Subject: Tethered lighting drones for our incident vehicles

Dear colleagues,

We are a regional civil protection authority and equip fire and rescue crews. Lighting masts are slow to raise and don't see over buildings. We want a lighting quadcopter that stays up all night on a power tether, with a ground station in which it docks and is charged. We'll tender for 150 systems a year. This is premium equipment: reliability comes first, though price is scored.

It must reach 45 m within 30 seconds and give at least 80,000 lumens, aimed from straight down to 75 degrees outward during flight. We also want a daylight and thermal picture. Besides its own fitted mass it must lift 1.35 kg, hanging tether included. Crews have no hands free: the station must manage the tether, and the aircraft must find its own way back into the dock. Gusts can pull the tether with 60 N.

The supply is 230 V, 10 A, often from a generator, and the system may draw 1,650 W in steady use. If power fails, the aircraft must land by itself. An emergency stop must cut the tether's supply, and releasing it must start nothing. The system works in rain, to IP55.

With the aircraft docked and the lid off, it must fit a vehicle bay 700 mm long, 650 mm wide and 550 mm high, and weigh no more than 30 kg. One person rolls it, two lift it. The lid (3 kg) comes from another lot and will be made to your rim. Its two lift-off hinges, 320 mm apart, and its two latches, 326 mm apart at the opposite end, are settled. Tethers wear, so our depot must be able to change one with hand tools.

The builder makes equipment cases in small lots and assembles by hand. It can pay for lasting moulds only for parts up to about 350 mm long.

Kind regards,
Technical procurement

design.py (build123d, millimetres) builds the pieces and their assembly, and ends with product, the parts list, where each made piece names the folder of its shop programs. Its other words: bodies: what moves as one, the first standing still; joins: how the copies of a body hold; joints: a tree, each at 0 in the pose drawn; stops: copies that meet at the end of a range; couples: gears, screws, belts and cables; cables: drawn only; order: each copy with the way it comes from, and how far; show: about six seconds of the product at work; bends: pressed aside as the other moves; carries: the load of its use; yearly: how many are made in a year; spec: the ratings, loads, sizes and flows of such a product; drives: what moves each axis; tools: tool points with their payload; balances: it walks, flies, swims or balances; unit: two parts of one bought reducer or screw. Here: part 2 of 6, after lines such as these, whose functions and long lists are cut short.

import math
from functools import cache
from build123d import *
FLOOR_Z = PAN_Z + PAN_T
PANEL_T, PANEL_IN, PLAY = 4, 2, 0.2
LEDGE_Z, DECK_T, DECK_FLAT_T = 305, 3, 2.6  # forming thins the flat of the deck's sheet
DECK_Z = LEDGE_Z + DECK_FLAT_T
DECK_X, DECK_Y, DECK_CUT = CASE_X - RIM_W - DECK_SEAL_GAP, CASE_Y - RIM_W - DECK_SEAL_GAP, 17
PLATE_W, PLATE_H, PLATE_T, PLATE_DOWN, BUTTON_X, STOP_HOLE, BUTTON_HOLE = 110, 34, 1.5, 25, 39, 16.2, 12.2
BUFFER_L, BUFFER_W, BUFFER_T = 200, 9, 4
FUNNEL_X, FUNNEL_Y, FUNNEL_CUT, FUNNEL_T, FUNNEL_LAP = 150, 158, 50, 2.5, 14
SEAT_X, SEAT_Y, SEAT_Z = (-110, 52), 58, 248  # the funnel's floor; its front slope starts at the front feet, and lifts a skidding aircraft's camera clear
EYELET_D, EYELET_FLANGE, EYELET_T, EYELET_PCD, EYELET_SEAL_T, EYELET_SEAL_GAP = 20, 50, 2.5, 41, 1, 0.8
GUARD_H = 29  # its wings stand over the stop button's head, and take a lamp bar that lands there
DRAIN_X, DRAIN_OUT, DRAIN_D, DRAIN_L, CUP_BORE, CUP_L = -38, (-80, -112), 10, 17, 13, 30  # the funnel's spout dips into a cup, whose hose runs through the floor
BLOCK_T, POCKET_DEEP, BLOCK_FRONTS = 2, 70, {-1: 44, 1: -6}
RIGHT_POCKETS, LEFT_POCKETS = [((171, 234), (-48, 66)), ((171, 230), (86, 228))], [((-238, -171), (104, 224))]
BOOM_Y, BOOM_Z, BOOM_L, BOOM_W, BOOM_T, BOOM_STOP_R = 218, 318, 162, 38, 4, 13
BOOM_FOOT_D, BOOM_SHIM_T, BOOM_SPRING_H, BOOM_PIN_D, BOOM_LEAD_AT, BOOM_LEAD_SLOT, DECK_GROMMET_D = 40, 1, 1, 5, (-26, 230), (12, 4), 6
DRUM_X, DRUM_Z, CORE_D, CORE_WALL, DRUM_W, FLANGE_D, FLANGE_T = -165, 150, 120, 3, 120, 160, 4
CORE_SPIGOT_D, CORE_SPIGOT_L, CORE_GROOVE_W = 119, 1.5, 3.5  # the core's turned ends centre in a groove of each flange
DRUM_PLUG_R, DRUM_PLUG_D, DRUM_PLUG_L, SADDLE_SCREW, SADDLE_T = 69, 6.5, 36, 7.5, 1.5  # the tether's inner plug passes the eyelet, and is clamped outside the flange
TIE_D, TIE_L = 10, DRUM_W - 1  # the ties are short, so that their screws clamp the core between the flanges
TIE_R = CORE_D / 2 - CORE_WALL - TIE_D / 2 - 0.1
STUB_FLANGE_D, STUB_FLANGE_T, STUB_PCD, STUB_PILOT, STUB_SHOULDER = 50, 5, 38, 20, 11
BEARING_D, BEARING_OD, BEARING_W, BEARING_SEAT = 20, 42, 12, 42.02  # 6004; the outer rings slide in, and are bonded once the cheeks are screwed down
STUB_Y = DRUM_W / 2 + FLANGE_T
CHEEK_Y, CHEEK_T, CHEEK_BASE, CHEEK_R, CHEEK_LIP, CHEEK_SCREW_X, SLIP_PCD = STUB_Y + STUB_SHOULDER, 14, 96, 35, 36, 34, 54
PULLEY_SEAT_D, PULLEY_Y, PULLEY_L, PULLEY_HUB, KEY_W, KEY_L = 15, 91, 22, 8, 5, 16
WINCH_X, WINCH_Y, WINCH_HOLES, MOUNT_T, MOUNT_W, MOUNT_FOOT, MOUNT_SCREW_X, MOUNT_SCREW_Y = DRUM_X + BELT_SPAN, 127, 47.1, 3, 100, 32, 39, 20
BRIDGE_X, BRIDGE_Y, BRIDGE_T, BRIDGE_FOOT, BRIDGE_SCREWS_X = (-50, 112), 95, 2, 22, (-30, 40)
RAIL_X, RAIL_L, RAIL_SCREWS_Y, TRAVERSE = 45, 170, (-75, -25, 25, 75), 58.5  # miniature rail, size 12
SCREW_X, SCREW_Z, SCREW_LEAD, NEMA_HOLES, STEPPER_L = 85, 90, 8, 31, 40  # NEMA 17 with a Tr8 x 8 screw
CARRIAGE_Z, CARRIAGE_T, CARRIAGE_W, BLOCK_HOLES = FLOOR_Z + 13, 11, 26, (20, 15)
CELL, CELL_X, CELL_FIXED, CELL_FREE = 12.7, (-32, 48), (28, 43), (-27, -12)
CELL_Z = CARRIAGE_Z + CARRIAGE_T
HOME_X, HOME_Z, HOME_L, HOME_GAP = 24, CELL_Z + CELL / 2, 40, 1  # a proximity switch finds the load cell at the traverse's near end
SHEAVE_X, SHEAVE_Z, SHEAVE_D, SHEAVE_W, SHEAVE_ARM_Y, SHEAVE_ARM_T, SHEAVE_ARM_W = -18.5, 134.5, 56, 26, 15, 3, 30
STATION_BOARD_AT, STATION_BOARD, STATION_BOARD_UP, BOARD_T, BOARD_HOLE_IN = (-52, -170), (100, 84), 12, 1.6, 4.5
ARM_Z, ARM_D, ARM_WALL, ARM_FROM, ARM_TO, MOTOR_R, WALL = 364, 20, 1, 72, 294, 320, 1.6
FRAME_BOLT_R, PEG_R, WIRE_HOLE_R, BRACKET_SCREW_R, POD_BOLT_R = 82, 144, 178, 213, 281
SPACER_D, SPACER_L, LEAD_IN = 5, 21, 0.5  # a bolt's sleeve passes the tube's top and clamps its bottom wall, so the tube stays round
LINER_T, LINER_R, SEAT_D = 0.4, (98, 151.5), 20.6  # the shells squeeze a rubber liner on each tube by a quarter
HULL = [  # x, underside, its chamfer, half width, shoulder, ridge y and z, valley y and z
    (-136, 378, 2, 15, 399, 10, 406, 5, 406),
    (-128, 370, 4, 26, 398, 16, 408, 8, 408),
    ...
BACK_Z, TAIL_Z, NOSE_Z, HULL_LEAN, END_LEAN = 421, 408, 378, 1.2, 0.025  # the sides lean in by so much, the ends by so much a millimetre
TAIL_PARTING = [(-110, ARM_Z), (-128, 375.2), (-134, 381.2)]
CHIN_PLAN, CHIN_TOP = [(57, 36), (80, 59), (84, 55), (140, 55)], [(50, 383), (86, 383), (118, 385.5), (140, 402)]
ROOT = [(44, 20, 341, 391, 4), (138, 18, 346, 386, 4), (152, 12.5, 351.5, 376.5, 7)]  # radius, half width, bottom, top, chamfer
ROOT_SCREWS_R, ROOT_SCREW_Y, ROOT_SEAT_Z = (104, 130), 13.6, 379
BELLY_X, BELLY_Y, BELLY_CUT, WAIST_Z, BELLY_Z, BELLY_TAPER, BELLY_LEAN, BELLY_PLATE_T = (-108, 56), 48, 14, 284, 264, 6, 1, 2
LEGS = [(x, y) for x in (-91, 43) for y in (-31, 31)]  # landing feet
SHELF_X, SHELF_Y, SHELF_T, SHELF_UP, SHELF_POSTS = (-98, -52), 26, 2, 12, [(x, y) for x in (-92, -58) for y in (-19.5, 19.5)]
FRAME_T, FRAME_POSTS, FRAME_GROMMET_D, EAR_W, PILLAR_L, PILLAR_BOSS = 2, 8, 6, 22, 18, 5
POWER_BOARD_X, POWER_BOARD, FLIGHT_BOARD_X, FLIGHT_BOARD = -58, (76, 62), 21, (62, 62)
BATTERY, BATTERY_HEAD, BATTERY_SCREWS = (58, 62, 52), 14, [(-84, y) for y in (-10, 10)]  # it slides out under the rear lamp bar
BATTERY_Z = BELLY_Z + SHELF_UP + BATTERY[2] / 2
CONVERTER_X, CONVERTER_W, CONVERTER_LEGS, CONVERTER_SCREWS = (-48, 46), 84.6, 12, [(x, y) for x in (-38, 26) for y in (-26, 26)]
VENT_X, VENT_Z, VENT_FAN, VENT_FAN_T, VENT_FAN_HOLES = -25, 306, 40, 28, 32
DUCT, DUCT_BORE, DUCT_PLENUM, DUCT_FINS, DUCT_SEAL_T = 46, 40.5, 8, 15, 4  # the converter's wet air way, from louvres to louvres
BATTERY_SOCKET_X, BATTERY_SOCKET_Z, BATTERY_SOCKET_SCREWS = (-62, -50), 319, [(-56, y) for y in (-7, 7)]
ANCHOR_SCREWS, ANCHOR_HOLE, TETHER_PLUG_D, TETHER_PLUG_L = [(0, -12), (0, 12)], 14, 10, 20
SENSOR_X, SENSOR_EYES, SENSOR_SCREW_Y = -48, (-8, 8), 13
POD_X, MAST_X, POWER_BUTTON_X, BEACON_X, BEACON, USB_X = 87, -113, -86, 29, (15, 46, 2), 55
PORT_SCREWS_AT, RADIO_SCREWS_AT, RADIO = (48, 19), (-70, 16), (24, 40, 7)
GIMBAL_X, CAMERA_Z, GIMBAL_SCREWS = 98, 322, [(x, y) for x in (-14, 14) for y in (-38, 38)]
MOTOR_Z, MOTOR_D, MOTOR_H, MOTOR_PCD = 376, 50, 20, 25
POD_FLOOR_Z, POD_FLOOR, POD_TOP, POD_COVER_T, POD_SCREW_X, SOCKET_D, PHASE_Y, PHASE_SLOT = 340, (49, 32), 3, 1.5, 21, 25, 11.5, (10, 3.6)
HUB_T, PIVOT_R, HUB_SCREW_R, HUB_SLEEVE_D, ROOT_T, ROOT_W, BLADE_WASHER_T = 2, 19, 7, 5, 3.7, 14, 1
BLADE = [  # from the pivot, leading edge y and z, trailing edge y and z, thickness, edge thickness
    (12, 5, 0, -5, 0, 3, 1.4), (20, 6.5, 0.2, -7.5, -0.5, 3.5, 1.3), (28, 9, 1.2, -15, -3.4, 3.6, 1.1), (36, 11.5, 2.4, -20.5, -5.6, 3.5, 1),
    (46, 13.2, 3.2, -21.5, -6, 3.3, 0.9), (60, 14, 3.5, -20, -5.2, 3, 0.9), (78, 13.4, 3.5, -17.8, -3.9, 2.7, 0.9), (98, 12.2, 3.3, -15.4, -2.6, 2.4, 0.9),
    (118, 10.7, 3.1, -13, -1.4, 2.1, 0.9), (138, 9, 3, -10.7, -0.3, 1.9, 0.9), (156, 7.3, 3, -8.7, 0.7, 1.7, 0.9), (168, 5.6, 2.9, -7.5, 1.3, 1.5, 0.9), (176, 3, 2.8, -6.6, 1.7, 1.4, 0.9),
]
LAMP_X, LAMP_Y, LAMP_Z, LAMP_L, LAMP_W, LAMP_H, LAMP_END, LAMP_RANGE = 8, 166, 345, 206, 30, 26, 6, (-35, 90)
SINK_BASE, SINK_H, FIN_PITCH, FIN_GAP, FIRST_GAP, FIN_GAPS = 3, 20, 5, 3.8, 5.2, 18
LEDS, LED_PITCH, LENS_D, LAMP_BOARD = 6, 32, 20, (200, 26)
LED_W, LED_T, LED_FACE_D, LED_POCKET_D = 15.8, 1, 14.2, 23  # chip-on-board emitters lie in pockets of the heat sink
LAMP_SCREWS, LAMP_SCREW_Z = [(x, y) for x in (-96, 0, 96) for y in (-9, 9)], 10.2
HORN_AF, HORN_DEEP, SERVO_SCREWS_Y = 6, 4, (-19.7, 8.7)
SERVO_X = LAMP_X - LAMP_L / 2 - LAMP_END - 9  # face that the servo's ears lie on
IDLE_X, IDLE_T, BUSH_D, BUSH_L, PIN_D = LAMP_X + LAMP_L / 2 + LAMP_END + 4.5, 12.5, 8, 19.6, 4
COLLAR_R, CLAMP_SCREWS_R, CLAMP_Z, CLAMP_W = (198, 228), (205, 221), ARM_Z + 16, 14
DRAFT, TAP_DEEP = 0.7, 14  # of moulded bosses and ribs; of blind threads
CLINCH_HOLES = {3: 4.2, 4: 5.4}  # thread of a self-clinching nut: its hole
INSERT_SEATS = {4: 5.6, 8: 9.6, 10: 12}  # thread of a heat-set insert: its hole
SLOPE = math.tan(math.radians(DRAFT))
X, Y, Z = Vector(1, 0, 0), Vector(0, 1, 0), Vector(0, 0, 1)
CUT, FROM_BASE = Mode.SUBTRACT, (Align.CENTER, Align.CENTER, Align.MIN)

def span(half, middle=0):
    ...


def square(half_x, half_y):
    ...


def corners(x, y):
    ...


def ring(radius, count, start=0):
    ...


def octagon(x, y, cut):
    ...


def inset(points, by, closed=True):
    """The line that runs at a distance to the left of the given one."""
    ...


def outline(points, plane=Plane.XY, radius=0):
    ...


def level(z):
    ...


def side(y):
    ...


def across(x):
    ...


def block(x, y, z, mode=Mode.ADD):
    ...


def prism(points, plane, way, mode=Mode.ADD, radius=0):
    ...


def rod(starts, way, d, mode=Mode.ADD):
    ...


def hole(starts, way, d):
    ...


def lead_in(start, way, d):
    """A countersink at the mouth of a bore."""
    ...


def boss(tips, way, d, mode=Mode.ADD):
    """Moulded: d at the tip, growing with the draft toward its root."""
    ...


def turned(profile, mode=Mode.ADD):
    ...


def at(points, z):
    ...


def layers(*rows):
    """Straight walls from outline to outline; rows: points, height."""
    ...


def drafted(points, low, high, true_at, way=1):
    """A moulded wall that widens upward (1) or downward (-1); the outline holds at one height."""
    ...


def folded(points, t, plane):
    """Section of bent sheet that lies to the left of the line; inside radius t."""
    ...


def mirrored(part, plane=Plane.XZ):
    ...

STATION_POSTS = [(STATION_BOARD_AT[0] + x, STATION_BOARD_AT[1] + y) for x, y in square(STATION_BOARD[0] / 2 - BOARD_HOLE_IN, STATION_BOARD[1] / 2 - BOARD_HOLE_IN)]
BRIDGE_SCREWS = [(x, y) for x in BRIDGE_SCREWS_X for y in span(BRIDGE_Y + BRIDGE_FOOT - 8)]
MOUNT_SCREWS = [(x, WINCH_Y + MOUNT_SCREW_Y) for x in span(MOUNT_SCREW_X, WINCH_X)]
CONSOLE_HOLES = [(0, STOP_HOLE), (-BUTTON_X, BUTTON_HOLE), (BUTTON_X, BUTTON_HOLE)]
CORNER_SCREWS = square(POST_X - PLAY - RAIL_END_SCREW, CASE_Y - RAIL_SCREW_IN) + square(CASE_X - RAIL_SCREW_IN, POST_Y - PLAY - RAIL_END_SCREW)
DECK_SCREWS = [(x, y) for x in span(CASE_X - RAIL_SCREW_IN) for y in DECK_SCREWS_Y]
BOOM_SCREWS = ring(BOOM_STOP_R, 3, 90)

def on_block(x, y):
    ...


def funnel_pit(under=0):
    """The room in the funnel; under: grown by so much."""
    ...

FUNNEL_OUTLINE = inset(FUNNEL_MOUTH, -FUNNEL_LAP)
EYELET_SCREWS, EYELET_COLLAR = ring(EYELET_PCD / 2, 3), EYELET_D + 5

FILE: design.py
def make_landing_funnel():
    with BuildPart() as funnel:
        add(funnel_pit(FUNNEL_T))
        prism(FUNNEL_OUTLINE, level(LEDGE_Z), Z * -FUNNEL_T)
        add(funnel_pit(), mode=CUT)
        hole([(0, 0, SEAT_Z)], Z * -FUNNEL_T, EYELET_COLLAR + 0.5)
        hole(at(EYELET_SCREWS, SEAT_Z), Z * -FUNNEL_T, 3.4)
        hole([(DRAIN_X, 0, SEAT_Z)], Z * -FUNNEL_T, DRAIN_D)
    return funnel.part


def pocket(x, y, grow):
    rim = inset(corners(x, y), -grow)
    return Solid.make_loft([outline(inset(rim, 6), level(DECK_Z - POCKET_DEEP - grow), 6 + grow).wire(), outline(rim, level(DECK_Z + BLOCK_T), 8 + grow).wire()], ruled=True)


def side_block(way, front, pockets):
    """A stowage block, bonded into the deck by its flange. Its pockets are shut below, since the supplies stand under them."""
    back = [(DECK_X, DECK_Y - DECK_CUT), (DECK_X - DECK_CUT, DECK_Y), (FUNNEL_X - FUNNEL_CUT, DECK_Y), (FUNNEL_X - FUNNEL_CUT, FUNNEL_Y), (FUNNEL_X, FUNNEL_Y - FUNNEL_CUT)]
    prism([(way * x, y) for x, y in front + back], level(DECK_Z), Z * BLOCK_T)
    for grow, mode in ((BLOCK_T, Mode.ADD), (0, CUT)):
        add([pocket(x, y, grow) for x, y in pockets], mode=mode)
    for places, d in ((CORNER_SCREWS, 4.5), (DECK_SCREWS, 3.4)):
        hole([(x, y, DECK_Z) for x, y in places if x * way > 0 and on_block(x, y)], Z * BLOCK_T, d)


def make_side_block_right():
    with BuildPart() as part:
        side_block(1, [(FUNNEL_X, -52), (238, -52), (238, BLOCK_FRONTS[1]), (DECK_X, BLOCK_FRONTS[1])], RIGHT_POCKETS)
    return part.part


def make_side_block_left():
    with BuildPart() as part:
        side_block(-1, [(FUNNEL_X, BLOCK_FRONTS[-1]), (DECK_X, BLOCK_FRONTS[-1])], LEFT_POCKETS)
    return part.part


def make_control_plate():
    with BuildPart() as plate:
        with BuildSketch():
            RectangleRounded(PLATE_W, PLATE_H, 4)
        extrude(amount=PLATE_T)
        for x, d in CONSOLE_HOLES:
            hole([(x, 0, 0)], Z * PLATE_T, d)
    return plate.part


def make_stop_guard():
    with BuildPart() as guard:
        turned([(STOP_HOLE / 2, 0), (14.5, 0), (19.5, 9.5), (19.5, GUARD_H), (16, GUARD_H), (16, 10.5), (11, 1.5), (STOP_HOLE / 2, 1.5)])
        prism([(-9, 6), (9, 6), (15, GUARD_H), (-15, GUARD_H)], side(0), Y * -25, CUT)  # open to the palm in front
        prism([(-5, 6), (5, 6), (7, GUARD_H), (-7, GUARD_H)], side(0), Y * 25, CUT)  # and to a finger behind
    return guard.part


def make_buffer_strip():
    with BuildPart() as strip:
        with BuildSketch():
            RectangleRounded(BUFFER_L, BUFFER_W, 2)
        extrude(amount=BUFFER_T)
    return strip.part


EYELET_L, EYELET_LIP, EYELET_BORE, EYELET_R, EYELET_NECK, WIPER_H = 12, 4.5, 8, 10, 16.5, 4
WIPER_GROOVE_D, WIPER_GROOVE_W, WIPER_SLIT = 15.3, 1.6, (15, 0.2)  # the wiper's bead snaps into a groove of the neck
EYELET_THROAT, EYELET_SEAT = EYELET_LIP - EYELET_R, -EYELET_SEAL_GAP - FUNNEL_T  # its collar seats on the bridge, and so limits the gasket's squeeze
EYELET_MOUTH = EYELET_BORE / 2 + EYELET_R
EYELET_EXIT = EYELET_MOUTH - math.sqrt(EYELET_R**2 - (EYELET_L + EYELET_THROAT) ** 2)
EYELET_PROFILE = [
    (EYELET_NECK / 2 - 0.5, -EYELET_L), (EYELET_NECK / 2, 0.5 - EYELET_L), (EYELET_NECK / 2, WIPER_H - EYELET_L), (EYELET_D / 2 - 0.6, WIPER_H - EYELET_L), (EYELET_D / 2 - 0.1, WIPER_H - EYELET_L + 0.5),
    (EYELET_D / 2 - 0.1, EYELET_SEAT), (EYELET_COLLAR / 2, EYELET_SEAT), (EYELET_COLLAR / 2, 0), (EYELET_FLANGE / 2, 0),
    (EYELET_FLANGE / 2, EYELET_T), (EYELET_MOUTH + 3, EYELET_T), (EYELET_MOUTH + 1, EYELET_LIP), (EYELET_MOUTH, EYELET_LIP)]


def make_tether_eyelet():  # a trumpet, over which the tether bends at four diameters' radius whichever way it leads; its lip stands over the water in the funnel
    with BuildPart() as eyelet:
        with BuildSketch(Plane.XZ):
            with BuildLine():
                Polyline((EYELET_EXIT, -EYELET_L), *EYELET_PROFILE)
                ThreePointArc(EYELET_PROFILE[-1], (EYELET_BORE / 2, EYELET_THROAT), (EYELET_EXIT, -EYELET_L))
            make_face()
        revolve()
        turned(corners((WIPER_GROOVE_D / 2, EYELET_NECK), (WIPER_H - EYELET_L - WIPER_GROOVE_W, WIPER_H - EYELET_L)), CUT)
        hole(at(EYELET_SCREWS, 0), Z * EYELET_T, 3.4)
    return eyelet.part


def make_eyelet_gasket():
    with BuildPart() as gasket:
        Cylinder(EYELET_FLANGE / 2, EYELET_SEAL_T, align=FROM_BASE)
        hole([(0, 0, 0)], Z * EYELET_SEAL_T, EYELET_COLLAR)
        hole(at(EYELET_SCREWS, 0), Z * EYELET_SEAL_T, 3.2)
    return gasket.part


BOOM_FOOT_H, BOOM_PIN = BOOM_Z - BOOM_SHIM_T - DECK_Z, (0, -BOOM_STOP_R, 0)


def make_boom_foot():
    with BuildPart() as foot:
        Cylinder(BOOM_FOOT_D / 2, BOOM_FOOT_H, align=FROM_BASE)
        hole([(0, 0, 0)], Z * BOOM_FOOT_H, 5)
        hole(at(BOOM_SCREWS, 0), Z * BOOM_FOOT_H, 4)
        hole([BOOM_PIN], Z * BOOM_FOOT_H, BOOM_PIN_D - 0.03)  # press seat of the stop pin
    return foot.part


def make_boom_shim():
    with BuildPart() as shim:
        Cylinder(BOOM_W / 2, BOOM_SHIM_T, align=FROM_BASE)
        hole([(0, 0, 0)], Z * BOOM_SHIM_T, 6.3)
        hole([BOOM_PIN], Z * BOOM_SHIM_T, BOOM_PIN_D + 0.3)
    return shim.part


def make_antenna_boom():
    with BuildPart() as boom:
        with BuildSketch():
            with Locations((0, BOOM_L / 2)):
                SlotCenterToCenter(BOOM_L, BOOM_W, rotation=90)
            SlotArc(CenterArc((0, 0), BOOM_STOP_R, 180, 90), BOOM_PIN_D + 0.3, mode=CUT)  # it swings in by 90 degrees
            with Locations((0, BOOM_L - 14)):  # the antenna's lead comes down here
                SlotOverall(*BOOM_LEAD_SLOT, rotation=90, mode=CUT)
        extrude(amount=BOOM_T)
        hole([(0, 0, 0)], Z * BOOM_T, 6.25)
        hole([(0, BOOM_L, 0)], Z * BOOM_T, 8.4)
    return boom.part


# ---- Winch
TIES, STUB_SCREWS, SLIP_SCREWS = ring(TIE_R, 4, 45), ring(STUB_PCD / 2, 4), ring(SLIP_PCD / 2, 3, 90)
TETHER_HOLE_Y, CORD_HOLE, CHEEK_WINDOW_Y, AIR_HOLE_R = -DRUM_W / 2 + 10, 8, -49, 41
SADDLE_SCREWS, CORE_GROOVE_R = [ring(r, 1, 45)[0] for r in span(SADDLE_SCREW, DRUM_PLUG_R)], (CORE_SPIGOT_D / 2 + 0.05 - CORE_GROOVE_W, CORE_SPIGOT_D / 2 + 0.05)
CORE_END = [(CORE_SPIGOT_D / 2 - 0.3, DRUM_W / 2 + CORE_SPIGOT_L), (CORE_SPIGOT_D / 2, DRUM_W / 2 + CORE_SPIGOT_L - 0.3), (CORE_SPIGOT_D / 2, DRUM_W / 2 - 0.1), (CORE_D / 2, DRUM_W / 2 - 0.1)]


def make_drum_flange():
    with BuildPart() as flange:
        with BuildSketch():
            Circle(FLANGE_D / 2)
            with PolarLocations(AIR_HOLE_R, 4):  # air passes through the core
                Circle(11, mode=CUT)
        extrude(amount=FLANGE_T)
        for places, d in (([(0, 0)], STUB_PILOT), (TIES, 5.5), (STUB_SCREWS, 4), (SADDLE_SCREWS, 3)):
            hole(at(places, 0), Z * FLANGE_T, d)
        turned(corners(CORE_GROOVE_R, (0, CORE_SPIGOT_L)), CUT)
    return flange.part


def make_drum_core():
    end = [(CORE_D / 2 - CORE_WALL, CORE_END[0][1]), *CORE_END]
    with BuildPart() as core:
        turned(end + [(r, -z) for r, z in end[::-1]])
        hole([(0, 0, TETHER_HOLE_Y)], X * CORE_D, CORD_HOLE)
    return core.part


def make_drum_tie():
    with BuildPart() as tie:
        Cylinder(TIE_D / 2, TIE_L)
        for way in (-1, 1):
            hole([(0, 0, way * TIE_L / 2)], Z * -way * TAP_DEEP, 5)
    return tie.part


def stub_profile(end):
    """Pilot, flange, shoulder and the k5 seat of a 6004 bearing."""
    pilot, seat = STUB_PILOT / 2 - 0.015, BEARING_D / 2 + 0.004
    return [(pilot - 0.5, -3.5), (pilot, -3), (pilot, 0), (STUB_FLANGE_D / 2, 0), (STUB_FLANGE_D / 2, STUB_FLANGE_T), (12.5, STUB_FLANGE_T), (12.5, STUB_SHOULDER), (seat, STUB_SHOULDER), (seat, end - 0.5), (seat - 0.5, end)]


PULLEY_FROM, KEY_DEEP = PULLEY_Y - STUB_Y, 3
DRIVE_STUB = stub_profile(PULLEY_FROM) + [(PULLEY_SEAT_D / 2 - 0.01, PULLEY_FROM), (PULLEY_SEAT_D / 2 - 0.01, PULLEY_FROM + PULLEY_L - 0.5), (PULLEY_SEAT_D / 2 - 0.5, PULLEY_FROM + PULLEY_L)]
HOLLOW_STUB, STUB_BORE = stub_profile(STUB_SHOULDER + BEARING_W + 1), 8
KEY_Z = PULLEY_FROM + PULLEY_L / 2 - 1


def make_drive_stub():
    with BuildPart() as stub:
        turned([(0, DRIVE_STUB[0][1]), *DRIVE_STUB, (0, DRIVE_STUB[-1][1])])
        hole(at(STUB_SCREWS, 0), Z * STUB_FLANGE_T, 4.5)
        with BuildSketch(Plane(origin=(PULLEY_SEAT_D / 2 - KEY_DEEP, 0, KEY_Z), x_dir=Z, z_dir=X)):  # DIN 6885 keyway
            SlotOverall(KEY_L, KEY_W)
        extrude(amount=KEY_DEEP, mode=CUT)
    return stub.part


def make_hollow_stub():
    with BuildPart() as stub:
        turned([(STUB_BORE / 2, HOLLOW_STUB[0][1]), *HOLLOW_STUB, (STUB_BORE / 2, HOLLOW_STUB[-1][1])])
        hole(at(STUB_SCREWS, 0), Z * STUB_FLANGE_T, 4.5)
    return stub.part


def make_winch_cheek():
    """The drum's axis is z; the bearing goes in at z = 0."""
    base = FLOOR_Z - DRUM_Z
    with BuildPart() as cheek:
        with BuildSketch():
            Circle(CHEEK_R)
            Polygon((-CHEEK_BASE / 2, base), (CHEEK_BASE / 2, base), (CHEEK_BASE / 2, base + 20), (CHEEK_R, 0), (-CHEEK_R, 0), (-CHEEK_BASE / 2, base + 20), align=None)
        extrude(amount=CHEEK_T)
        hole([(0, 0, 0)], Z * BEARING_W, BEARING_SEAT)  # H7 seat of a 6004
        lead_in((0, 0, 0), Z, BEARING_SEAT)
        hole([(0, 0, 0)], Z * CHEEK_T, CHEEK_LIP)
        hole([(0, CHEEK_WINDOW_Y, 0)], Z * CHEEK_T, CHEEK_LIP)
        hole(at(SLIP_SCREWS, 0), Z * CHEEK_T, 3)
        hole([(x, base, CHEEK_T / 2) for x in span(CHEEK_SCREW_X)], Y * TAP_DEEP, 5)
    return cheek.part


MOUNT_SECTION = [(WINCH_Y - MOUNT_T, DRUM_Z + 34), (WINCH_Y - MOUNT_T, FLOOR_Z), (WINCH_Y + MOUNT_FOOT, FLOOR_Z)]
WINCH_SCREWS = [(WINCH_X + u, DRUM_Z + v) for u, v in square(WINCH_HOLES / 2, WINCH_HOLES / 2)]


def make_motor_mount():
    with BuildPart() as mount:
        extrude(folded(MOUNT_SECTION, MOUNT_T, across(WINCH_X - MOUNT_W / 2)), amount=MOUNT_W, dir=X)
        hole([(WINCH_X, WINCH_Y, DRUM_Z)], Y * -MOUNT_T, 38.3)
        hole([(x, WINCH_Y, z) for x, z in WINCH_SCREWS], Y * -MOUNT_T, 4.5)
        with BuildSketch(level(FLOOR_Z)):  # slots to tension the belt
            with Locations(*MOUNT_SCREWS):
                SlotOverall(10.5, 4.5)
        extrude(amount=MOUNT_T, mode=CUT)
    return mount.part


BRIDGE_TOP, BRIDGE_IN = SEAT_Z - FUNNEL_T, BRIDGE_Y - BRIDGE_T
BRIDGE_UNDER, LEG_TOP = BRIDGE_TOP - BRIDGE_T, BRIDGE_TOP - 2 * BRIDGE_T
BRIDGE_SECTION = [(-BRIDGE_Y - BRIDGE_FOOT, FLOOR_Z), (-BRIDGE_IN, FLOOR_Z), (-BRIDGE_IN, BRIDGE_UNDER), (BRIDGE_IN, BRIDGE_UNDER)]
LEG_SECTION = [(BRIDGE_IN - BRIDGE_FOOT, LEG_TOP), (BRIDGE_IN, LEG_TOP), (BRIDGE_IN, FLOOR_Z), (BRIDGE_Y + BRIDGE_FOOT, FLOOR_Z)]
LEG_SCREWS = [(sum(BRIDGE_X) / 2 + x, BRIDGE_IN - 13) for x in (-65, 0, 65)]
HAND_HOLE, HAND_HOLE_Z = 90, 175
STEPPER_SCREWS = [(SCREW_X + u, SCREW_Z + v) for u, v in square(NEMA_HOLES / 2, NEMA_HOLES / 2)]


def make_bridge():  # carries the funnel, the eyelet and the traverse motor
    with BuildPart() as bridge:
        extrude(folded(BRIDGE_SECTION, BRIDGE_T, across(BRIDGE_X[0])), amount=BRIDGE_X[1] - BRIDGE_X[0], dir=X)
        hole(at(BRIDGE_SCREWS, FLOOR_Z), Z * BRIDGE_T, 4.5)
        hole([(0, 0, BRIDGE_TOP)], Z * -BRIDGE_T, EYELET_D + 0.3)
        hole([(DRAIN_X, 0, BRIDGE_TOP)], Z * -BRIDGE_T, CUP_BORE + 2.2)
        hole(at(EYELET_SCREWS, BRIDGE_TOP), Z * -BRIDGE_T, CLINCH_HOLES[3])
        hole([(SCREW_X, -BRIDGE_Y, SCREW_Z)], Y * BRIDGE_T, 22.5)  # NEMA 17 face
        hole([(x, -BRIDGE_Y, z) for x, z in STEPPER_SCREWS], Y * BRIDGE_T, CLINCH_HOLES[3])
        hole([(HOME_X, -BRIDGE_Y, HOME_Z)], Y * BRIDGE_T, 8.3)
        hole([(sum(BRIDGE_X) / 2, -BRIDGE_Y, HAND_HOLE_Z)], Y * BRIDGE_T, HAND_HOLE)
        hole(at(LEG_SCREWS, BRIDGE_TOP), Z * -BRIDGE_T, 3.4)
    return bridge.part


def make_bridge_leg():
    with BuildPart() as leg:
        extrude(folded(LEG_SECTION, BRIDGE_T, across(BRIDGE_X[0])), amount=BRIDGE_X[1] - BRIDGE_X[0], dir=X)
        hole(at(BRIDGE_SCREWS, FLOOR_Z), Z * BRIDGE_T, 4.5)
        hole([(sum(BRIDGE_X) / 2, BRIDGE_IN, HAND_HOLE_Z)], Y * BRIDGE_T, HAND_HOLE)
        hole(at(LEG_SCREWS, LEG_TOP), Z * BRIDGE_T, CLINCH_HOLES[3])
    return leg.part


CARRIAGE_SCREWS = [(RAIL_X + u, v) for u, v in square(BLOCK_HOLES[0] / 2, BLOCK_HOLES[1] / 2)]
NUT_SCREWS = [(x, SCREW_Z) for x in span(8, SCREW_X)]


def make_carriage():
    with BuildPart() as carriage:
        block((CELL_FIXED[0] - 8, SCREW_X - 12), span(CARRIAGE_W / 2), (CARRIAGE_Z, CELL_Z))
        block(span(13, SCREW_X), (-CARRIAGE_W / 2, 10 - CARRIAGE_W / 2), (CARRIAGE_Z, SCREW_Z + 12))
        hole([(SCREW_X, -CARRIAGE_W / 2, SCREW_Z)], Y * 10, 10.5)
        hole([(x, -CARRIAGE_W / 2, z) for x, z in NUT_SCREWS], Y * 10, 2.3)
        hole(at(CARRIAGE_SCREWS, CARRIAGE_Z), Z * CARRIAGE_T, 3.4)
        hole(at(CARRIAGE_SCREWS, CARRIAGE_Z + 7), Z * 4, 6.2)
        hole([(x, 0, CELL_Z) for x in CELL_FIXED], Z * -9, INSERT_SEATS[4])  # M4 inserts
    return carriage.part


SHEAVE_ARM_SECTION = [(-SHEAVE_ARM_Y, CELL_Z + CELL), (SHEAVE_ARM_Y + SHEAVE_ARM_T, CELL_Z + CELL), (SHEAVE_ARM_Y + SHEAVE_ARM_T, SHEAVE_Z + 10)]


def make_sheave_arm():  # it passes the sheave's rims closer than the tether is thick, and so keeps a slack tether on
    with BuildPart() as arm:
        extrude(folded(SHEAVE_ARM_SECTION, SHEAVE_ARM_T, across(sum(CELL_FREE) / 2 - SHEAVE_ARM_W / 2)), amount=SHEAVE_ARM_W, dir=X)
        hole([(x, 0, CELL_Z + CELL) for x in CELL_FREE], Z * SHEAVE_ARM_T, 4.5)
        hole([(SHEAVE_X, SHEAVE_ARM_Y, SHEAVE_Z)], Y * SHEAVE_ARM_T, 5.3)
    return arm.part


SHEAVE_GROOVE, SHEAVE_ROOT, SHEAVE_SEAT, SHEAVE_BEARING_W, SHEAVE_BORE = 3, 17, 15.92, 5, 13.5


def make_sheave():  # its square vee holds the tether at the 30 degrees by which the traverse's ends lie off the eyelet
    apex, rim = SHEAVE_ROOT - SHEAVE_GROOVE / 2 * (math.sqrt(2) - 1), SHEAVE_D / 2 + 1
    with BuildPart() as sheave:
        Cylinder(SHEAVE_D / 2, SHEAVE_W)
        with BuildSketch(Plane.XZ):
            Polygon((apex, 0), (rim, apex - rim), (rim, rim - apex), align=None)
            fillet(vertices().sort_by(Axis.X)[0], SHEAVE_GROOVE / 2)
        revolve(mode=CUT)
        for way in (-1, 1):  # it is shut in between two 625 bearings
            hole([(0, 0, way * SHEAVE_W / 2)], Z * -way * SHEAVE_BEARING_W, SHEAVE_SEAT)
        Cylinder(SHEAVE_BORE / 2, SHEAVE_W, mode=CUT)
    return sheave.part


# ---- Aircraft: shells
ARMS = [Rot(0, 0, 225 + 90 * k) for k in range(4)]  # x runs out along the arm
QUARTERS = [Rot(0, 0, 90 * k) for k in range(4)]
BELLY_OUTLINE = octagon(BELLY_X, span(BELLY_Y), BELLY_CUT)
BELLY_FLOOR = inset(BELLY_OUTLINE, BELLY_TAPER)
ROOT_SCREWS = [(r, y) for r in ROOT_SCREWS_R for y in span(ROOT_SCREW_Y)]


def spot(place, point):
    return (place * Pos(point)).position


def hull(wall=0):
    """The faceted fuselage; with a wall, the room in it."""
    wires, last = [], len(HULL) - 1
    for k, (x, z0, bevel, w, shoulder, ridge_y, ridge_z, valley_y, valley_z) in enumerate(HULL):
        half = [(w - bevel, z0), (w, z0 + bevel), (w - HULL_LEAN, shoulder), (ridge_y, ridge_z), (valley_y, valley_z)]
        points = inset(half + [(-y, z) for y, z in half[::-1]], wall * (1.4 if k in (0, 1, last) else 1))
        shift, lean = {0: 1, 6: -0.5, 7: -0.5, last: -1}.get(k, 0) * wall, {0: END_LEAN, last: -END_LEAN}.get(k, 0)
        wires.append(Wire.make_polygon([(x + shift + lean * (z - z0 - bevel), y, z) for y, z in points]))
    return Solid.make_loft(wires, ruled=True)


def root_half(way, wall=0):
    """The upper (1) or lower (-1) half of an arm's socket; with a wall, the room in it."""
    wires = []
    for r, w, low, high, bevel in ROOT:
        h, end = high - ARM_Z if way > 0 else ARM_Z - low, r == ROOT[-1][0]
        half = [(w, 0), (w - END_LEAN * h, h - bevel), (w - END_LEAN * h - bevel, h)]
        points = inset(half + [(-y, v) for y, v in half[::-1]], wall, closed=False)
        points = [(y, v if 0 < k < 5 else 0) for k, (y, v) in enumerate(points)]
        wires.append(Wire.make_polygon([(r - end * (wall + END_LEAN * v), y, ARM_Z + way * v) for y, v in points]))
    return Solid.make_loft(wires, ruled=True)


def root_room(way):
    """Two ribs grip the tube, each between two screw bosses."""
    with BuildPart() as room:
        add(root_half(way, WALL))
        for r in ROOT_SCREWS_R:
            for plan in (corners(span(0.6, r), span(25)), corners(span(4.3, r), (9.5, 25)), corners(span(4.3, r), (-25, -9.5))):
                extrude(outline(plan, level(ARM_Z)), amount=30, dir=Z * way, taper=-DRAFT, mode=CUT)
    return room.part


def tube_seats():
    return [arm * Solid.make_cylinder(SEAT_D / 2, 60, Plane(origin=(LINER_R[0] - 3, 0, ARM_Z), z_dir=X)) for arm in ARMS]


def under_parting():
    """All that lies below the joint of the two shells."""
    with BuildPart() as room:
        block(span(200), span(200), (200, ARM_Z))
        prism([*TAIL_PARTING, (-200, TAIL_PARTING[-1][1]), (-200, ARM_Z)], side(-52), Y * 104)
    return room.part


def chin_room():
    """The underside of the nose, which is a piece of its own."""
    with BuildPart() as room:
        extrude(outline([(x, -y) for x, y in CHIN_PLAN] + CHIN_PLAN[::-1], level(ARM_Z)), amount=40, dir=Z, taper=1)
        prism([*CHIN_TOP, (CHIN_TOP[-1][0], 420), (CHIN_TOP[0][0], 420)], side(-70), Y * 140, CUT)
    return room.part


@cache
def fuselage():
    """Hull and upper arm sockets, hollowed together."""
    with BuildPart() as skin:
        add([hull(), *[arm * root_half(1) for arm in ARMS]])
        room = root_room(1)
        add([hull(WALL), *[arm * room for arm in ARMS], *tube_seats(), under_parting()], mode=CUT)
    return skin.part


ROOT_SCREW_SEATS, HEAD_D = [spot(arm, (r, y, ROOT_SEAT_Z)) for arm in ARMS for r, y in ROOT_SCREWS], 6
ANTENNA_SEATS = [(POD_X, 0, BACK_Z - 9), (MAST_X, 0, TAIL_Z - 9)]
ROOF_RISE = (HULL[4][8] - TAIL_Z) / (HULL[4][0] - HULL[3][0])
RADIO_ROOF = Plane(origin=(RADIO_SCREWS_AT[0], 0, TAIL_Z + (RADIO_SCREWS_AT[0] - HULL[3][0]) * ROOF_RISE), x_dir=(1, 0, ROOF_RISE), z_dir=(-ROOF_RISE, 0, 1))
RADIO_SCREWS, SERVICE_SCREWS = [(0, y) for y in span(RADIO_SCREWS_AT[1])], [(PORT_SCREWS_AT[0], y) for y in span(PORT_SCREWS_AT[1])]


def make_upper_shell():  # its rim carries a formed-in-place silicone bead, which seals the joint of the shells
    with BuildPart() as shell:
        add(fuselage())
        add(chin_room(), mode=CUT)
        boss(ROOT_SCREW_SEATS, Z * (ARM_Z - ROOT_SEAT_Z), 3.4, CUT)
        boss(ROOT_SCREW_SEATS, Z * 12, HEAD_D, CUT)
        boss(ANTENNA_SEATS, Z * 8, 15)  # M8 inserts of the antennas
        boss(ANTENNA_SEATS, Z * 9, INSERT_SEATS[8] - 0.2, CUT)
        hole([(POWER_BUTTON_X, 0, TAIL_Z)], Z * -4, BUTTON_HOLE)
        block(span(BEACON[0] / 2 - 3, BEACON_X), span(BEACON[1] / 2 - 3), (BACK_Z - 3, BACK_Z), CUT)
        block(span(3.2, USB_X), span(8.2), (BACK_Z - 3, BACK_Z), CUT)
        hole(at(SERVICE_SCREWS, BACK_Z) + [RADIO_ROOF.from_local_coords((x, y, 0.5)) for x, y in RADIO_SCREWS], Z * -3, 2.6)
    return shell.part


def make_chin():
    mounts = [(GIMBAL_X + x, y, NOSE_Z) for x, y in GIMBAL_SCREWS]
    with BuildPart() as chin:
        add(fuselage())
        for arm, way in ((ARMS[1], 1), (ARMS[2], -1)):  # cheeks that close the front sockets
            prism(corners((80, 97.5), (18 * way, 21 * way)), Plane(arm).offset(ARM_Z), Z * 18.5)
        add(chin_room(), mode=Mode.INTERSECT)
        rod(mounts, Z * 8, 8)
        hole(mounts, Z * 6.5, 4)
        hole([(GIMBAL_X, 0, NOSE_Z)], Z * 3, 8)
    return chin.part


def belly(wall=0, top=ARM_Z - 4):
    rows = [(BELLY_TAPER, BELLY_Z), (BELLY_LEAN, WAIST_Z), (belly_in(top), top)]
    return layers(*[(inset(BELLY_OUTLINE, by + wall), z) for by, z in rows])


def belly_in(z):
    """How far the belly's drafted wall stands inside its outline."""
    return BELLY_LEAN * (ARM_Z - z) / (ARM_Z - WAIST_Z)


VENT_SCREWS = [(VENT_X + s * VENT_FAN_HOLES / 2, VENT_Z + s * VENT_FAN_HOLES / 2) for s in (-1, 1)]

CONVERTER_Z = BELLY_Z + CONVERTER_LEGS
DUCT_MOUTH = Plane(origin=(0, belly_in(VENT_Z) - belly_in(CONVERTER_Z) - CONVERTER_W / 2, VENT_Z), x_dir=X, z_dir=(0, WAIST_Z - ARM_Z, -BELLY_LEAN))
LOUVRES, LOUVRE_L, LOUVRE_W = [8 * k for k in range(-2, 3)], 38, 6  # 1100 mm2 a side
BATTERY_WINDOW = (BATTERY[1] + 0.6, BATTERY[2] + 0.6, 3.2)


@cache
def lower_moulding():
    inserts = [spot(arm, (r, y, ARM_Z)) for arm in ARMS for r, y in ROOT_SCREWS]
    with BuildPart() as shell:
        add(hull())
        add(under_parting(), mode=Mode.INTERSECT)
        add([belly(), *[arm * root_half(-1) for arm in ARMS]])
        room = root_room(-1)
        add([hull(WALL), belly(WALL, ARM_Z), *[arm * room for arm in ARMS], *tube_seats()], mode=CUT)
        boss(at(LEGS, BELLY_Z + 11), Z * -11, 6.5)  # for the belly plate, each tied to the wall
        for x, y in LEGS:
            rib = [(y, BELLY_Z), (math.copysign(41.2, y), BELLY_Z), (math.copysign(41.9, y), BELLY_Z + 2.9), (y, BELLY_Z + 2.9)]
            add(Solid.extrude(outline(rib, across(x - 2.5)).face(), X * 5) & belly(WALL / 2))
        hole(at(LEGS, BELLY_Z), Z * 11, 2.3)
        hole(inserts, Z * -6.5, 4)
        boss([p - Z * 15.5 for p in inserts], Z * 9, 3.4, CUT)
        boss([spot(arm, (PEG_R, 0, ARM_Z - ARM_D / 2 + 1.5)) for arm in ARMS], Z * -6, 3.6)  # pegs clock the tubes
    return shell.part


def make_lower_shell():
    with BuildPart() as shell:
        add(lower_moulding())
        with BuildSketch(across(BELLY_X[0])):  # the battery slides in from the tail
            with Locations((0, BATTERY_Z)):
                RectangleRounded(*BATTERY_WINDOW)
        extrude(amount=5.5, mode=CUT)
        with BuildSketch(*[side(y) for y in span(BELLY_Y)]):  # the fan stands behind the near louvres
            with Locations(*[(VENT_X, VENT_Z + z) for z in LOUVRES]):
                SlotOverall(LOUVRE_L, LOUVRE_W)
        extrude(amount=3, both=True, mode=CUT)
    return shell.part


def make_duct_seal():  # the belly's wall squeezes it by a quarter, and rain that enters the louvres leaves by them
    with BuildPart() as seal:
        with BuildSketch():
            RectangleRounded(DUCT, DUCT, 1)
            RectangleRounded(LOUVRE_L, LOUVRE_L, 1, mode=CUT)
        extrude(amount=DUCT_SEAL_T)
    return seal.part


def make_battery_shelf():
    with BuildPart() as shelf:
        prism(corners(SHELF_X, span(SHELF_Y)), Plane.XY, Z * SHELF_T, radius=3)
        hole(at(SHELF_POSTS, 0), Z * SHELF_T, CLINCH_HOLES[3])
        hole(at(BATTERY_SCREWS, 0), Z * SHELF_T, 3.4)
        hole([(SHELF_X[1] - 16, 0, 0)], Z * SHELF_T, 20)
    return shelf.part


BELLY_SCREWS, BELLY_DRAINS = SHELF_POSTS + [(SENSOR_X, y) for y in span(SENSOR_SCREW_Y)], [(-95, 0), (43, 0)]
BELLY_HOLES = {3.4: LEGS + BELLY_SCREWS + CONVERTER_SCREWS + BATTERY_SCREWS, 10.3: [(SENSOR_X + x, 0) for x in SENSOR_EYES], 2.5: BELLY_DRAINS, ANCHOR_HOLE: [(0, 0)], CLINCH_HOLES[3]: ANCHOR_SCREWS}


def make_belly_plate():
    with BuildPart() as plate:
        prism(BELLY_FLOOR, Plane.XY, Z * BELLY_PLATE_T)
        for d, places in BELLY_HOLES.items():
            hole(at(places, 0), Z * BELLY_PLATE_T, d)
    return plate.part


POWER_POSTS = square(POWER_BOARD[0] / 2 - BOARD_HOLE_IN, POWER_BOARD[1] / 2 - BOARD_HOLE_IN)
FLIGHT_POSTS = square(FLIGHT_BOARD[0] / 2 - BOARD_HOLE_IN, FLIGHT_BOARD[1] / 2 - BOARD_HOLE_IN)
FRAME_STANDOFFS = [(POWER_BOARD_X + x, y) for x, y in POWER_POSTS] + [(FLIGHT_BOARD_X + x, y) for x, y in FLIGHT_POSTS]
FRAME_NUTS, LAMP_FEED = [tuple(spot(arm, (FRAME_BOLT_R, 0, 0)))[:2] for arm in ARMS], (52, -4.8)
BUS_X, SENSOR_LEAD = (POWER_BOARD_X + POWER_BOARD[0] / 2 + FLIGHT_BOARD_X - FLIGHT_BOARD[0] / 2) / 2, (-72, 37)  # leads come up between the boards and beside the battery
FRAME_GROMMETS = [tuple(spot(arm, (*LAMP_FEED, 0)))[:2] for arm in ARMS] + [SENSOR_LEAD]


def make_centre_frame():
    with BuildPart() as frame:
        with BuildSketch():
            Polygon(*inset(BELLY_OUTLINE, WALL + 0.4), align=None)
            with PolarLocations(FRAME_BOLT_R / 2, len(ARMS), 45):  # ears
                SlotCenterToCenter(FRAME_BOLT_R, EAR_W)
            for x, size in ((-78, (20, 36)), (-36, (18, 32)), (BUS_X, (9, 40)), (FLIGHT_BOARD_X, (36, 34))):
                with Locations((x, 0)):
                    RectangleRounded(*size, 4, mode=CUT)
        extrude(amount=FRAME_T)
        hole(at(FRAME_GROMMETS, 0), Z * FRAME_T, FRAME_GROMMET_D)
        hole(at(CONVERTER_SCREWS + BATTERY_SOCKET_SCREWS, 0), Z * FRAME_T, 3.4)
        hole(at(FRAME_STANDOFFS + FRAME_NUTS, 0), Z * FRAME_T, CLINCH_HOLES[3])
    return frame.part


ANCHOR_T, ANCHOR_NOSE, ANCHOR_SEAT_Z = 3, 8, -2


def make_tether_anchor():  # the tether's aramid core is potted in its cone; two screws free it, with its plug, from outside
    seat, spigot = TETHER_PLUG_D / 2 + 0.1, ANCHOR_HOLE / 2 - 0.2
    with BuildPart() as anchor:
        turned([(2, -ANCHOR_NOSE), (5, -ANCHOR_NOSE), (8, -ANCHOR_T), (17, -ANCHOR_T), (17, 0), (spigot, 0), (spigot, BELLY_PLATE_T), (seat, BELLY_PLATE_T), (seat, ANCHOR_SEAT_Z), (4, ANCHOR_SEAT_Z), (1.7, 1 - ANCHOR_NOSE)])
        hole(at(ANCHOR_SCREWS, 0), Z * -ANCHOR_T, 3.4)
    return anchor.part


def board(size, holes, d=3.2):
    with BuildPart() as card:
        with BuildSketch():
            RectangleRounded(*size, 2)
        extrude(amount=BOARD_T)
        hole(at(holes, 0), Z * BOARD_T, d)
    return card.part


def make_power_board():
    return board(POWER_BOARD, POWER_POSTS)


def make_flight_board():
    return board(FLIGHT_BOARD, FLIGHT_POSTS)


def make_station_board():
    return board(STATION_BOARD, [(x - STATION_BOARD_AT[0], y - STATION_BOARD_AT[1]) for x, y in STATION_POSTS])


def make_lamp_board():  # it holds the emitters on the heat sink and feeds them
    with BuildPart() as card:
        add(board(LAMP_BOARD, LAMP_SCREWS, 2.7))
        hole([(x, 0, 0) for x in LEDS_X], Z * BOARD_T, LED_FACE_D + 0.4)
    return card.part


def make_beacon_window():
    with BuildPart() as window:
        with BuildSketch():
            RectangleRounded(*BEACON[:2], 2)
        extrude(amount=BEACON[2])
    return window.part


# ---- Arms, pods, propellers
def make_arm_tube():
    with BuildPart() as tube:
        rod([(ARM_FROM, 0, 0)], X * (ARM_TO - ARM_FROM), ARM_D)
        hole([(ARM_FROM, 0, 0)], X * (ARM_TO - ARM_FROM), ARM_D - 2 * ARM_WALL)
        hole([(PEG_R, 0, 0)], -Z * ARM_D, 4)
        hole([(WIRE_HOLE_R, 0, 0)], -Z * ARM_D, CORD_HOLE)
        hole([(BRACKET_SCREW_R, 0, 0)], -Z * ARM_D, 2.3)
        for way, d in ((Z, SPACER_D + 0.1), (-Z, 3.2)):
            hole([(r, 0, 0) for r in (FRAME_BOLT_R, POD_BOLT_R)], way * ARM_D, d)
    return tube.part


MOTOR_SCREWS = ring(MOTOR_PCD / 2, 4, 45)


POD_OUTLINE = octagon(span(POD_FLOOR[0] / 2), span(POD_FLOOR[1] / 2), 7)
POD_MOUTH, POD_SEAT, POD_BOLT_X, SKID_X = POD_BOLT_R - MOTOR_R - 13, ARM_TO - MOTOR_R, POD_BOLT_R - MOTOR_R, 31
BOSS_CORE = (POD_SCREW_X, 0, POD_FLOOR_Z + 11)
POD_DRAIN_D, POD_DRAINS = 2, [(Vector(0, s * 19.3, 348.5), Vector(0, s * -24, 9).normalized() * 2.7) for s in (-1, 1)]  # they let rain out of the pockets
COVER_DRAIN_D, COVER_DRAINS = 4, [(s * 18, s * 7) for s in (-1, 1)]  # rain that follows the motor's leads leaves at both ends of the driver


def core_pin(tip_x, d, length, way):
    """A drafted bore along an arm."""
    return Solid.make_cone(d / 2, d / 2 + length * SLOPE, length, Plane(origin=(tip_x, 0, ARM_Z), z_dir=X * way))


def pod_bore():
    return core_pin(POD_SEAT, ARM_D - 1.2, 50, -1) + core_pin(POD_SEAT + 10, ARM_D - 3, 11, -1)


def pod_room(less=0):
    return layers((inset(POD_OUTLINE, WALL - less), POD_FLOOR_Z), (inset(POD_OUTLINE, WALL + 0.4 - less), MOTOR_Z - POD_TOP + less))


def pod_pockets(more=0):
    """They core out the flared sides from under the motor."""
    rows = [(348, 16, 17.3, 32), (ARM_Z, 15.8, 23.2, 33.4), (MOTOR_Z, 15.6, 23.4, 33.7)]  # height, inner and outer y, x + y of the slanted ends
    pocket = layers(*[(inset([(a - c, a), (c - a, a), (c - b, b), (b - c, b)], -more), z - more * (z < ARM_Z)) for z, a, b, c in rows])
    return [pocket, Rot(0, 0, 180) * pocket]


def phase_slot(z):
    with BuildSketch() as slot:
        with Locations((0, PHASE_Y)):
            SlotOverall(*PHASE_SLOT)
    return level(z) * slot.sketch


@cache
def pod_moulding():
    """About the motor's axis; the arm comes from -x."""
    half = [(5.5, ARM_Z - 12), (SOCKET_D / 2 - 0.2, ARM_Z - 5), (SOCKET_D / 2, ARM_Z), (SOCKET_D / 2 - 0.2, ARM_Z + 5), (5.5, MOTOR_Z)]
    gusset = [(ARM_Z - 11, POD_BOLT_X + 3, 1.2), (ARM_Z - 17, POD_BOLT_X + 3.1, 1.1), (POD_FLOOR_Z + 1, POD_SEAT, 1)]
    skid = [(POD_FLOOR_Z - 8, 25.4, SKID_X - 1.5, 1.7), (POD_FLOOR_Z, 24.4, SKID_X - 0.5, 1.9), (ARM_Z, 24, SKID_X, 2.2), (ARM_Z + 2, 24, SKID_X - 0.05, 2.15), (ARM_Z + 8, 24, 25.2, 2)]
    with BuildPart() as pod:
        add(layers((POD_OUTLINE, POD_FLOOR_Z), (octagon(span(MOTOR_D / 2), span(MOTOR_D / 2), 14), ARM_Z), (inset(octagon(span(MOTOR_D / 2), span(MOTOR_D / 2), 14), 0.2), MOTOR_Z)))
        prism(half + [(-y, z) for y, z in half[::-1]], across(POD_MOUTH), X * (-20 - POD_MOUTH))  # socket
        add(layers(*[(corners((x, -23), span(t)), z) for z, x, t in gusset]))
        add(layers(*[(corners((inner, outer), span(half)), z) for z, inner, outer, half in skid]))
        boss([(POD_BOLT_X, 0, ARM_Z - 18)], Z * 7, 8.5)
        add([pod_room(), *pod_pockets()], mode=CUT)
        boss([(x, 0, POD_FLOOR_Z) for x in span(POD_SCREW_X)], Z * (MOTOR_Z - POD_TOP - POD_FLOOR_Z), 4.8)
        add(pod_bore(), mode=CUT)
        hole([(x, 0, POD_FLOOR_Z) for x in span(POD_SCREW_X)], Z * 9, 1.7)
        boss([BOSS_CORE], Z * (MOTOR_Z - BOSS_CORE[2]), 2.4, CUT)
        hole([(POD_BOLT_X, 0, MOTOR_Z)], Z * -40, 3.3)
        hole([(POD_BOLT_X, 0, MOTOR_Z)], Z * (ARM_Z - MOTOR_Z), SPACER_D + 0.1)
        hole([(POD_BOLT_X, 0, ARM_Z - 18)], Z * 4, 4)  # M3 insert
        for places, d in ((MOTOR_SCREWS, 3.4), ([(0, 0)], 10)):
            hole(at(places, MOTOR_Z), Z * -POD_TOP, d)
        extrude(phase_slot(MOTOR_Z), amount=-POD_TOP, mode=CUT)
    return pod.part


def make_motor_pod():
    with BuildPart() as pod:
        add(pod_moulding())
        hole([(POD_MOUTH, 0, ARM_Z)], X * (POD_SEAT - POD_MOUTH), ARM_D)
        lead_in((POD_MOUTH, 0, ARM_Z), X, ARM_D)
        with Locations(Plane(origin=(POD_SEAT, 0, ARM_Z), z_dir=X)):  # the drill's point
            Cone(ARM_D / 2, 0, 0.3 * ARM_D, align=FROM_BASE, mode=CUT)
        for start, way in POD_DRAINS:
            hole([start], way, POD_DRAIN_D)
    return pod.part


def make_pod_cover():  # it cools the motor's driver
    with BuildPart() as cover:
        prism(inset(POD_OUTLINE, 0.4), Plane.XY, Z * POD_COVER_T)
        hole([(x, 0, 0) for x in span(POD_SCREW_X)], Z * POD_COVER_T, 2.5)
        hole(at(COVER_DRAINS, 0), Z * POD_COVER_T, COVER_DRAIN_D)
    return cover.part


PIVOTS, HUB_SCREWS = [(x, 0) for x in span(PIVOT_R)], [(0, y) for y in span(HUB_SCREW_R)]
HUB_HOLES = {3.2: PIVOTS + HUB_SCREWS, 5.1: [(0, 0)]}


def make_hub_plate():
    with BuildPart() as plate:
        with BuildSketch():
            SlotCenterToCenter(2 * PIVOT_R, ROOT_W)
            Circle(HUB_SCREW_R + 4.5)
            fillet([v for v in vertices() if abs(v.X) < PIVOT_R - 1 and abs(v.Y) > 1], 6)
        extrude(amount=HUB_T)
        for d, places in HUB_HOLES.items():
            hole(at(places, 0), Z * HUB_T, d)
    return plate.part


def camber(row, lift=0, edge=0):
    """An arc from the leading to the trailing edge, so far above the mean line."""
    s, lead_y, lead_z, trail_y, trail_z = row[:5]
    middle = Vector(s, 0.6 * lead_y + 0.4 * trail_y, 0.6 * lead_z + 0.4 * trail_z + 0.12 * abs(lead_z - trail_z) + 0.05 + lift)
    return Edge.make_three_point_arc((s, lead_y, lead_z + edge), middle, (s, trail_y, trail_z + edge))


@cache
def make_blade_ccw():
    sections = []
    for row in BLADE:
        top, under = camber(row, row[5] / 2, row[6] / 2), camber(row, -row[5] / 2, -row[6] / 2)
        sections.append(Face(Wire([top, Edge.make_line(top @ 1, under @ 1), under, Edge.make_line(under @ 0, top @ 0)])))
    with BuildPart() as blade:
        loft(sections, ruled=True)
        with BuildSketch(level(-ROOT_T / 2)):  # flat root between the hub plates
            Circle(ROOT_W / 2)
            with Locations((10, 0)):
                Rectangle(20, ROOT_W)
        extrude(amount=ROOT_T)
        Cylinder(HUB_SLEEVE_D / 2 + 0.1, ROOT_T, mode=CUT)
    return blade.part


def make_blade_cw():
    return mirrored(make_blade_ccw())


# ---- Lamps
FIN_GAPS_X = [s * (FIRST_GAP + FIN_PITCH * k) for s in (-1, 1) for k in range(FIN_GAPS)]
LEDS_X = [(k - (LEDS - 1) / 2) * LED_PITCH for k in range(LEDS)]
GASKET_T, GASKET_GAP, SCREW_SEAL_T = 2, BOARD_T, 0.8  # the board stops the gasket's squeeze at a fifth


def make_lamp_heat_sink():
    with BuildPart() as sink:
        block(span(LAMP_L / 2), span(LAMP_W / 2), (0, SINK_H))
        with Locations(*[(x, 0, SINK_BASE) for x in FIN_GAPS_X]):
            Box(FIN_GAP, LAMP_W, LAMP_H, align=FROM_BASE, mode=CUT)
        hole([(x, 0, 0) for x in LEDS_X], Z * LED_T, LED_POCKET_D)
        hole(at(LAMP_SCREWS, 0), Z * LAMP_H, 2.5)
        hole(at(LAMP_SCREWS, LAMP_SCREW_Z), Z * LAMP_H, 4.5)
    return sink.part


HOUSING_END, HOUSING_LEAN, LEAD_AT = LAMP_L / 2 + 2.4, 0.2, (LEDS_X[0] + LED_PITCH / 2, -7)


def housing_loft(half_x, half_y, rows):
    """rows: height, and how far the outline stands in there."""
    return layers(*[(inset(corners(span(half_x), span(half_y)), by), z) for z, by in rows])


def make_lamp_housing():
    end, low, high = LAMP_L / 2 + LAMP_END, -LAMP_H / 2, LAMP_H / 2 - 1
    with BuildPart() as housing:
        add(housing_loft(HOUSING_END, LAMP_W / 2, [(low, 1), (low + 1, HOUSING_LEAN), (0, 0), (high, HOUSING_LEAN)]))
        for way, d in ((-1, 10), (1, 8)):
            rod([(way * end, 0, 0)], X * -way * (end - HOUSING_END + 1), d)
        add(housing_loft(LAMP_L / 2 + PLAY, LAMP_W, [(-GASKET_GAP, 0), (high, -HOUSING_LEAN)]), mode=CUT)
        add(housing_loft(LAMP_L / 2 - 1.8, LAMP_BOARD[1] / 2 + PLAY, [(low + WALL, HOUSING_LEAN), (0, 0)]), mode=CUT)
        boss(at(LAMP_SCREWS, -BOARD_T), Z * -10.5, 5)
        boss(at(LAMP_SCREWS, -BOARD_T - 9), Z * 9, 1.6, CUT)
        hole([(x, 0, low) for x in LEDS_X], Z * WALL, LENS_D + 0.2)
        with BuildSketch(across(-end)):  # takes the servo's hexagon horn
            RegularPolygon(HORN_AF / 2 + 0.1, 6, major_radius=False)
        extrude(amount=HORN_DEEP, taper=DRAFT, mode=CUT)
        hole([(end, 0, 0)], X * -4.5, 4)  # M3 insert of the pivot pin
        hole([(LEAD_AT[0], LAMP_W / 2, LEAD_AT[1])], Y * -3, 5)
    return housing.part


def make_lamp_gasket():
    with BuildPart() as gasket:
        with BuildSketch():
            RectangleRounded(LAMP_L, LAMP_W, 0.5)
            RectangleRounded(LAMP_BOARD[0] + 2 * PLAY, LAMP_BOARD[1] + 2 * PLAY, 1, mode=CUT)
        extrude(amount=GASKET_T)
    return gasket.part


def to_arm(point):
    """From the aircraft's axes to those of its near left arm."""
    return spot(ARMS[0].inverse(), point)


BRACKET_TOP, BRACKET_LOW, BRACKET_T, BRACKET_SEAT = LAMP_Z + 13, LAMP_Z - 9, 3.5, LAMP_Z + 6
BRACKET_PLATE = [(198.5, -17), (214.5, -33), (227.5, -20), (227.5, 34), (221, 40.5), (198.5, 18)]
COLLAR_HALF = [(5.5, ARM_Z - 12.5), (SOCKET_D / 2, BRACKET_TOP), (SOCKET_D / 2 - 0.15, ARM_Z + 4), (CLAMP_W / 2, ARM_Z + 12.5), (CLAMP_W / 2 - 0.1, CLAMP_Z + 4.5)]
SERVO_BOX = octagon((SERVO_X - 25, SERVO_X), (-LAMP_Y - 23.5, -LAMP_Y + 12.5), 2)
SERVO_HOLES, BUSH_HOLE = [to_arm((SERVO_X + 0.1, y - LAMP_Y, LAMP_Z)) for y in SERVO_SCREWS_Y], to_arm((-LAMP_Y, -IDLE_X - IDLE_T, LAMP_Z))
CLAMP_HOLES = [(r, -CLAMP_W / 2, CLAMP_Z) for r in CLAMP_SCREWS_R]
BRACKET_SCREW = (BRACKET_SCREW_R, 0, COLLAR_HALF[0][1])


def bracket_wall(points, top=BRACKET_TOP, way=1):
    return ARMS[0].inverse() * drafted(points, BRACKET_LOW, top, BRACKET_SEAT, way)


def bracket_bore():
    return core_pin(COLLAR_R[0] - 1, ARM_D - 1.2, 60, 1)


@cache
def bracket_moulding():
    """x runs out along the arm. It holds the servo of one bar and the pivot of the next; both boxes are open below."""
    ceiling, pocket_y = BRACKET_TOP - BRACKET_T, (-LAMP_Y - 17.3, -LAMP_Y + 6.3)
    with BuildPart() as bracket:
        prism(COLLAR_HALF + [(-y, z) for y, z in COLLAR_HALF[::-1]], across(COLLAR_R[0] - 1), X * (COLLAR_R[1] - COLLAR_R[0] + 2))
        add(layers(*[(inset(corners(COLLAR_R, span(20)), abs(z - BRACKET_TOP) * SLOPE), z) for z in (BRACKET_LOW, BRACKET_TOP, CLAMP_Z + 10)]), mode=Mode.INTERSECT)
        add([drafted(BRACKET_PLATE, ceiling, BRACKET_TOP, BRACKET_TOP), bracket_wall(SERVO_BOX), bracket_wall(octagon(span(9, -LAMP_Y), (-IDLE_X - IDLE_T, -IDLE_X), 1.5))])
        rooms = [corners((SERVO_X - 22.5, SERVO_X + 1), pocket_y), corners((SERVO_X - 22.5, SERVO_X - 10), (pocket_y[0] - 3.7, pocket_y[1] + 3.7)), corners(span(6.5, -LAMP_Y), (3 - IDLE_X - IDLE_T, -IDLE_X - 3))]
        add([*[bracket_wall(room, ceiling, -1) for room in rooms], bracket_bore(), drafted(corners(span(20, sum(COLLAR_R) / 2), span(0.7)), ARM_Z, CLAMP_Z + 10, ARM_Z + 9)], mode=CUT)
        add(bracket_wall(corners(span(2, SERVO_X - 17), (pocket_y[1], pocket_y[1] + 7)), LAMP_Z + 2, -1), mode=CUT)  # servo lead
    return bracket.part


def make_lamp_bracket():
    with BuildPart() as bracket:
        add(bracket_moulding())
        hole([(COLLAR_R[0] - 1, 0, ARM_Z)], X * 40, ARM_D)
        lead_in((COLLAR_R[0], 0, ARM_Z), X, ARM_D)
        hole([BRACKET_SCREW], Z * 5, 3)  # a screw into the tube places and clocks it
        hole(CLAMP_HOLES, Y * CLAMP_W, 3.3)
        hole(SERVO_HOLES, to_arm(X * -11), 1.7)
        hole([BUSH_HOLE], to_arm(Y * IDLE_T), BUSH_D)
    return bracket.part


BUSH_FLANGE_T = BUSH_L - IDLE_T - 4.3
BUSH_PROFILE = [(BUSH_D / 2 - 0.4, BUSH_FLANGE_T - BUSH_L), (BUSH_D / 2 - 0.04, BUSH_FLANGE_T - BUSH_L + 1), (BUSH_D / 2 - 0.04, 0), (5.5, 0), (5.5, BUSH_FLANGE_T)]
BUSH_GROOVE_D, BUSH_GROOVE_Z = 6, (-IDLE_T - 0.95, -IDLE_T - 0.15)


def make_pivot_bush():  # with its clip and the pin out, the bar comes off
    with BuildPart() as bush:
        turned([(PIN_D / 2 + 0.05, BUSH_PROFILE[0][1]), *BUSH_PROFILE, (PIN_D / 2 + 0.05, BUSH_FLANGE_T)])
        turned(corners((BUSH_GROOVE_D / 2, BUSH_D), BUSH_GROOVE_Z), CUT)  # DIN 6799 groove
    return bush.part
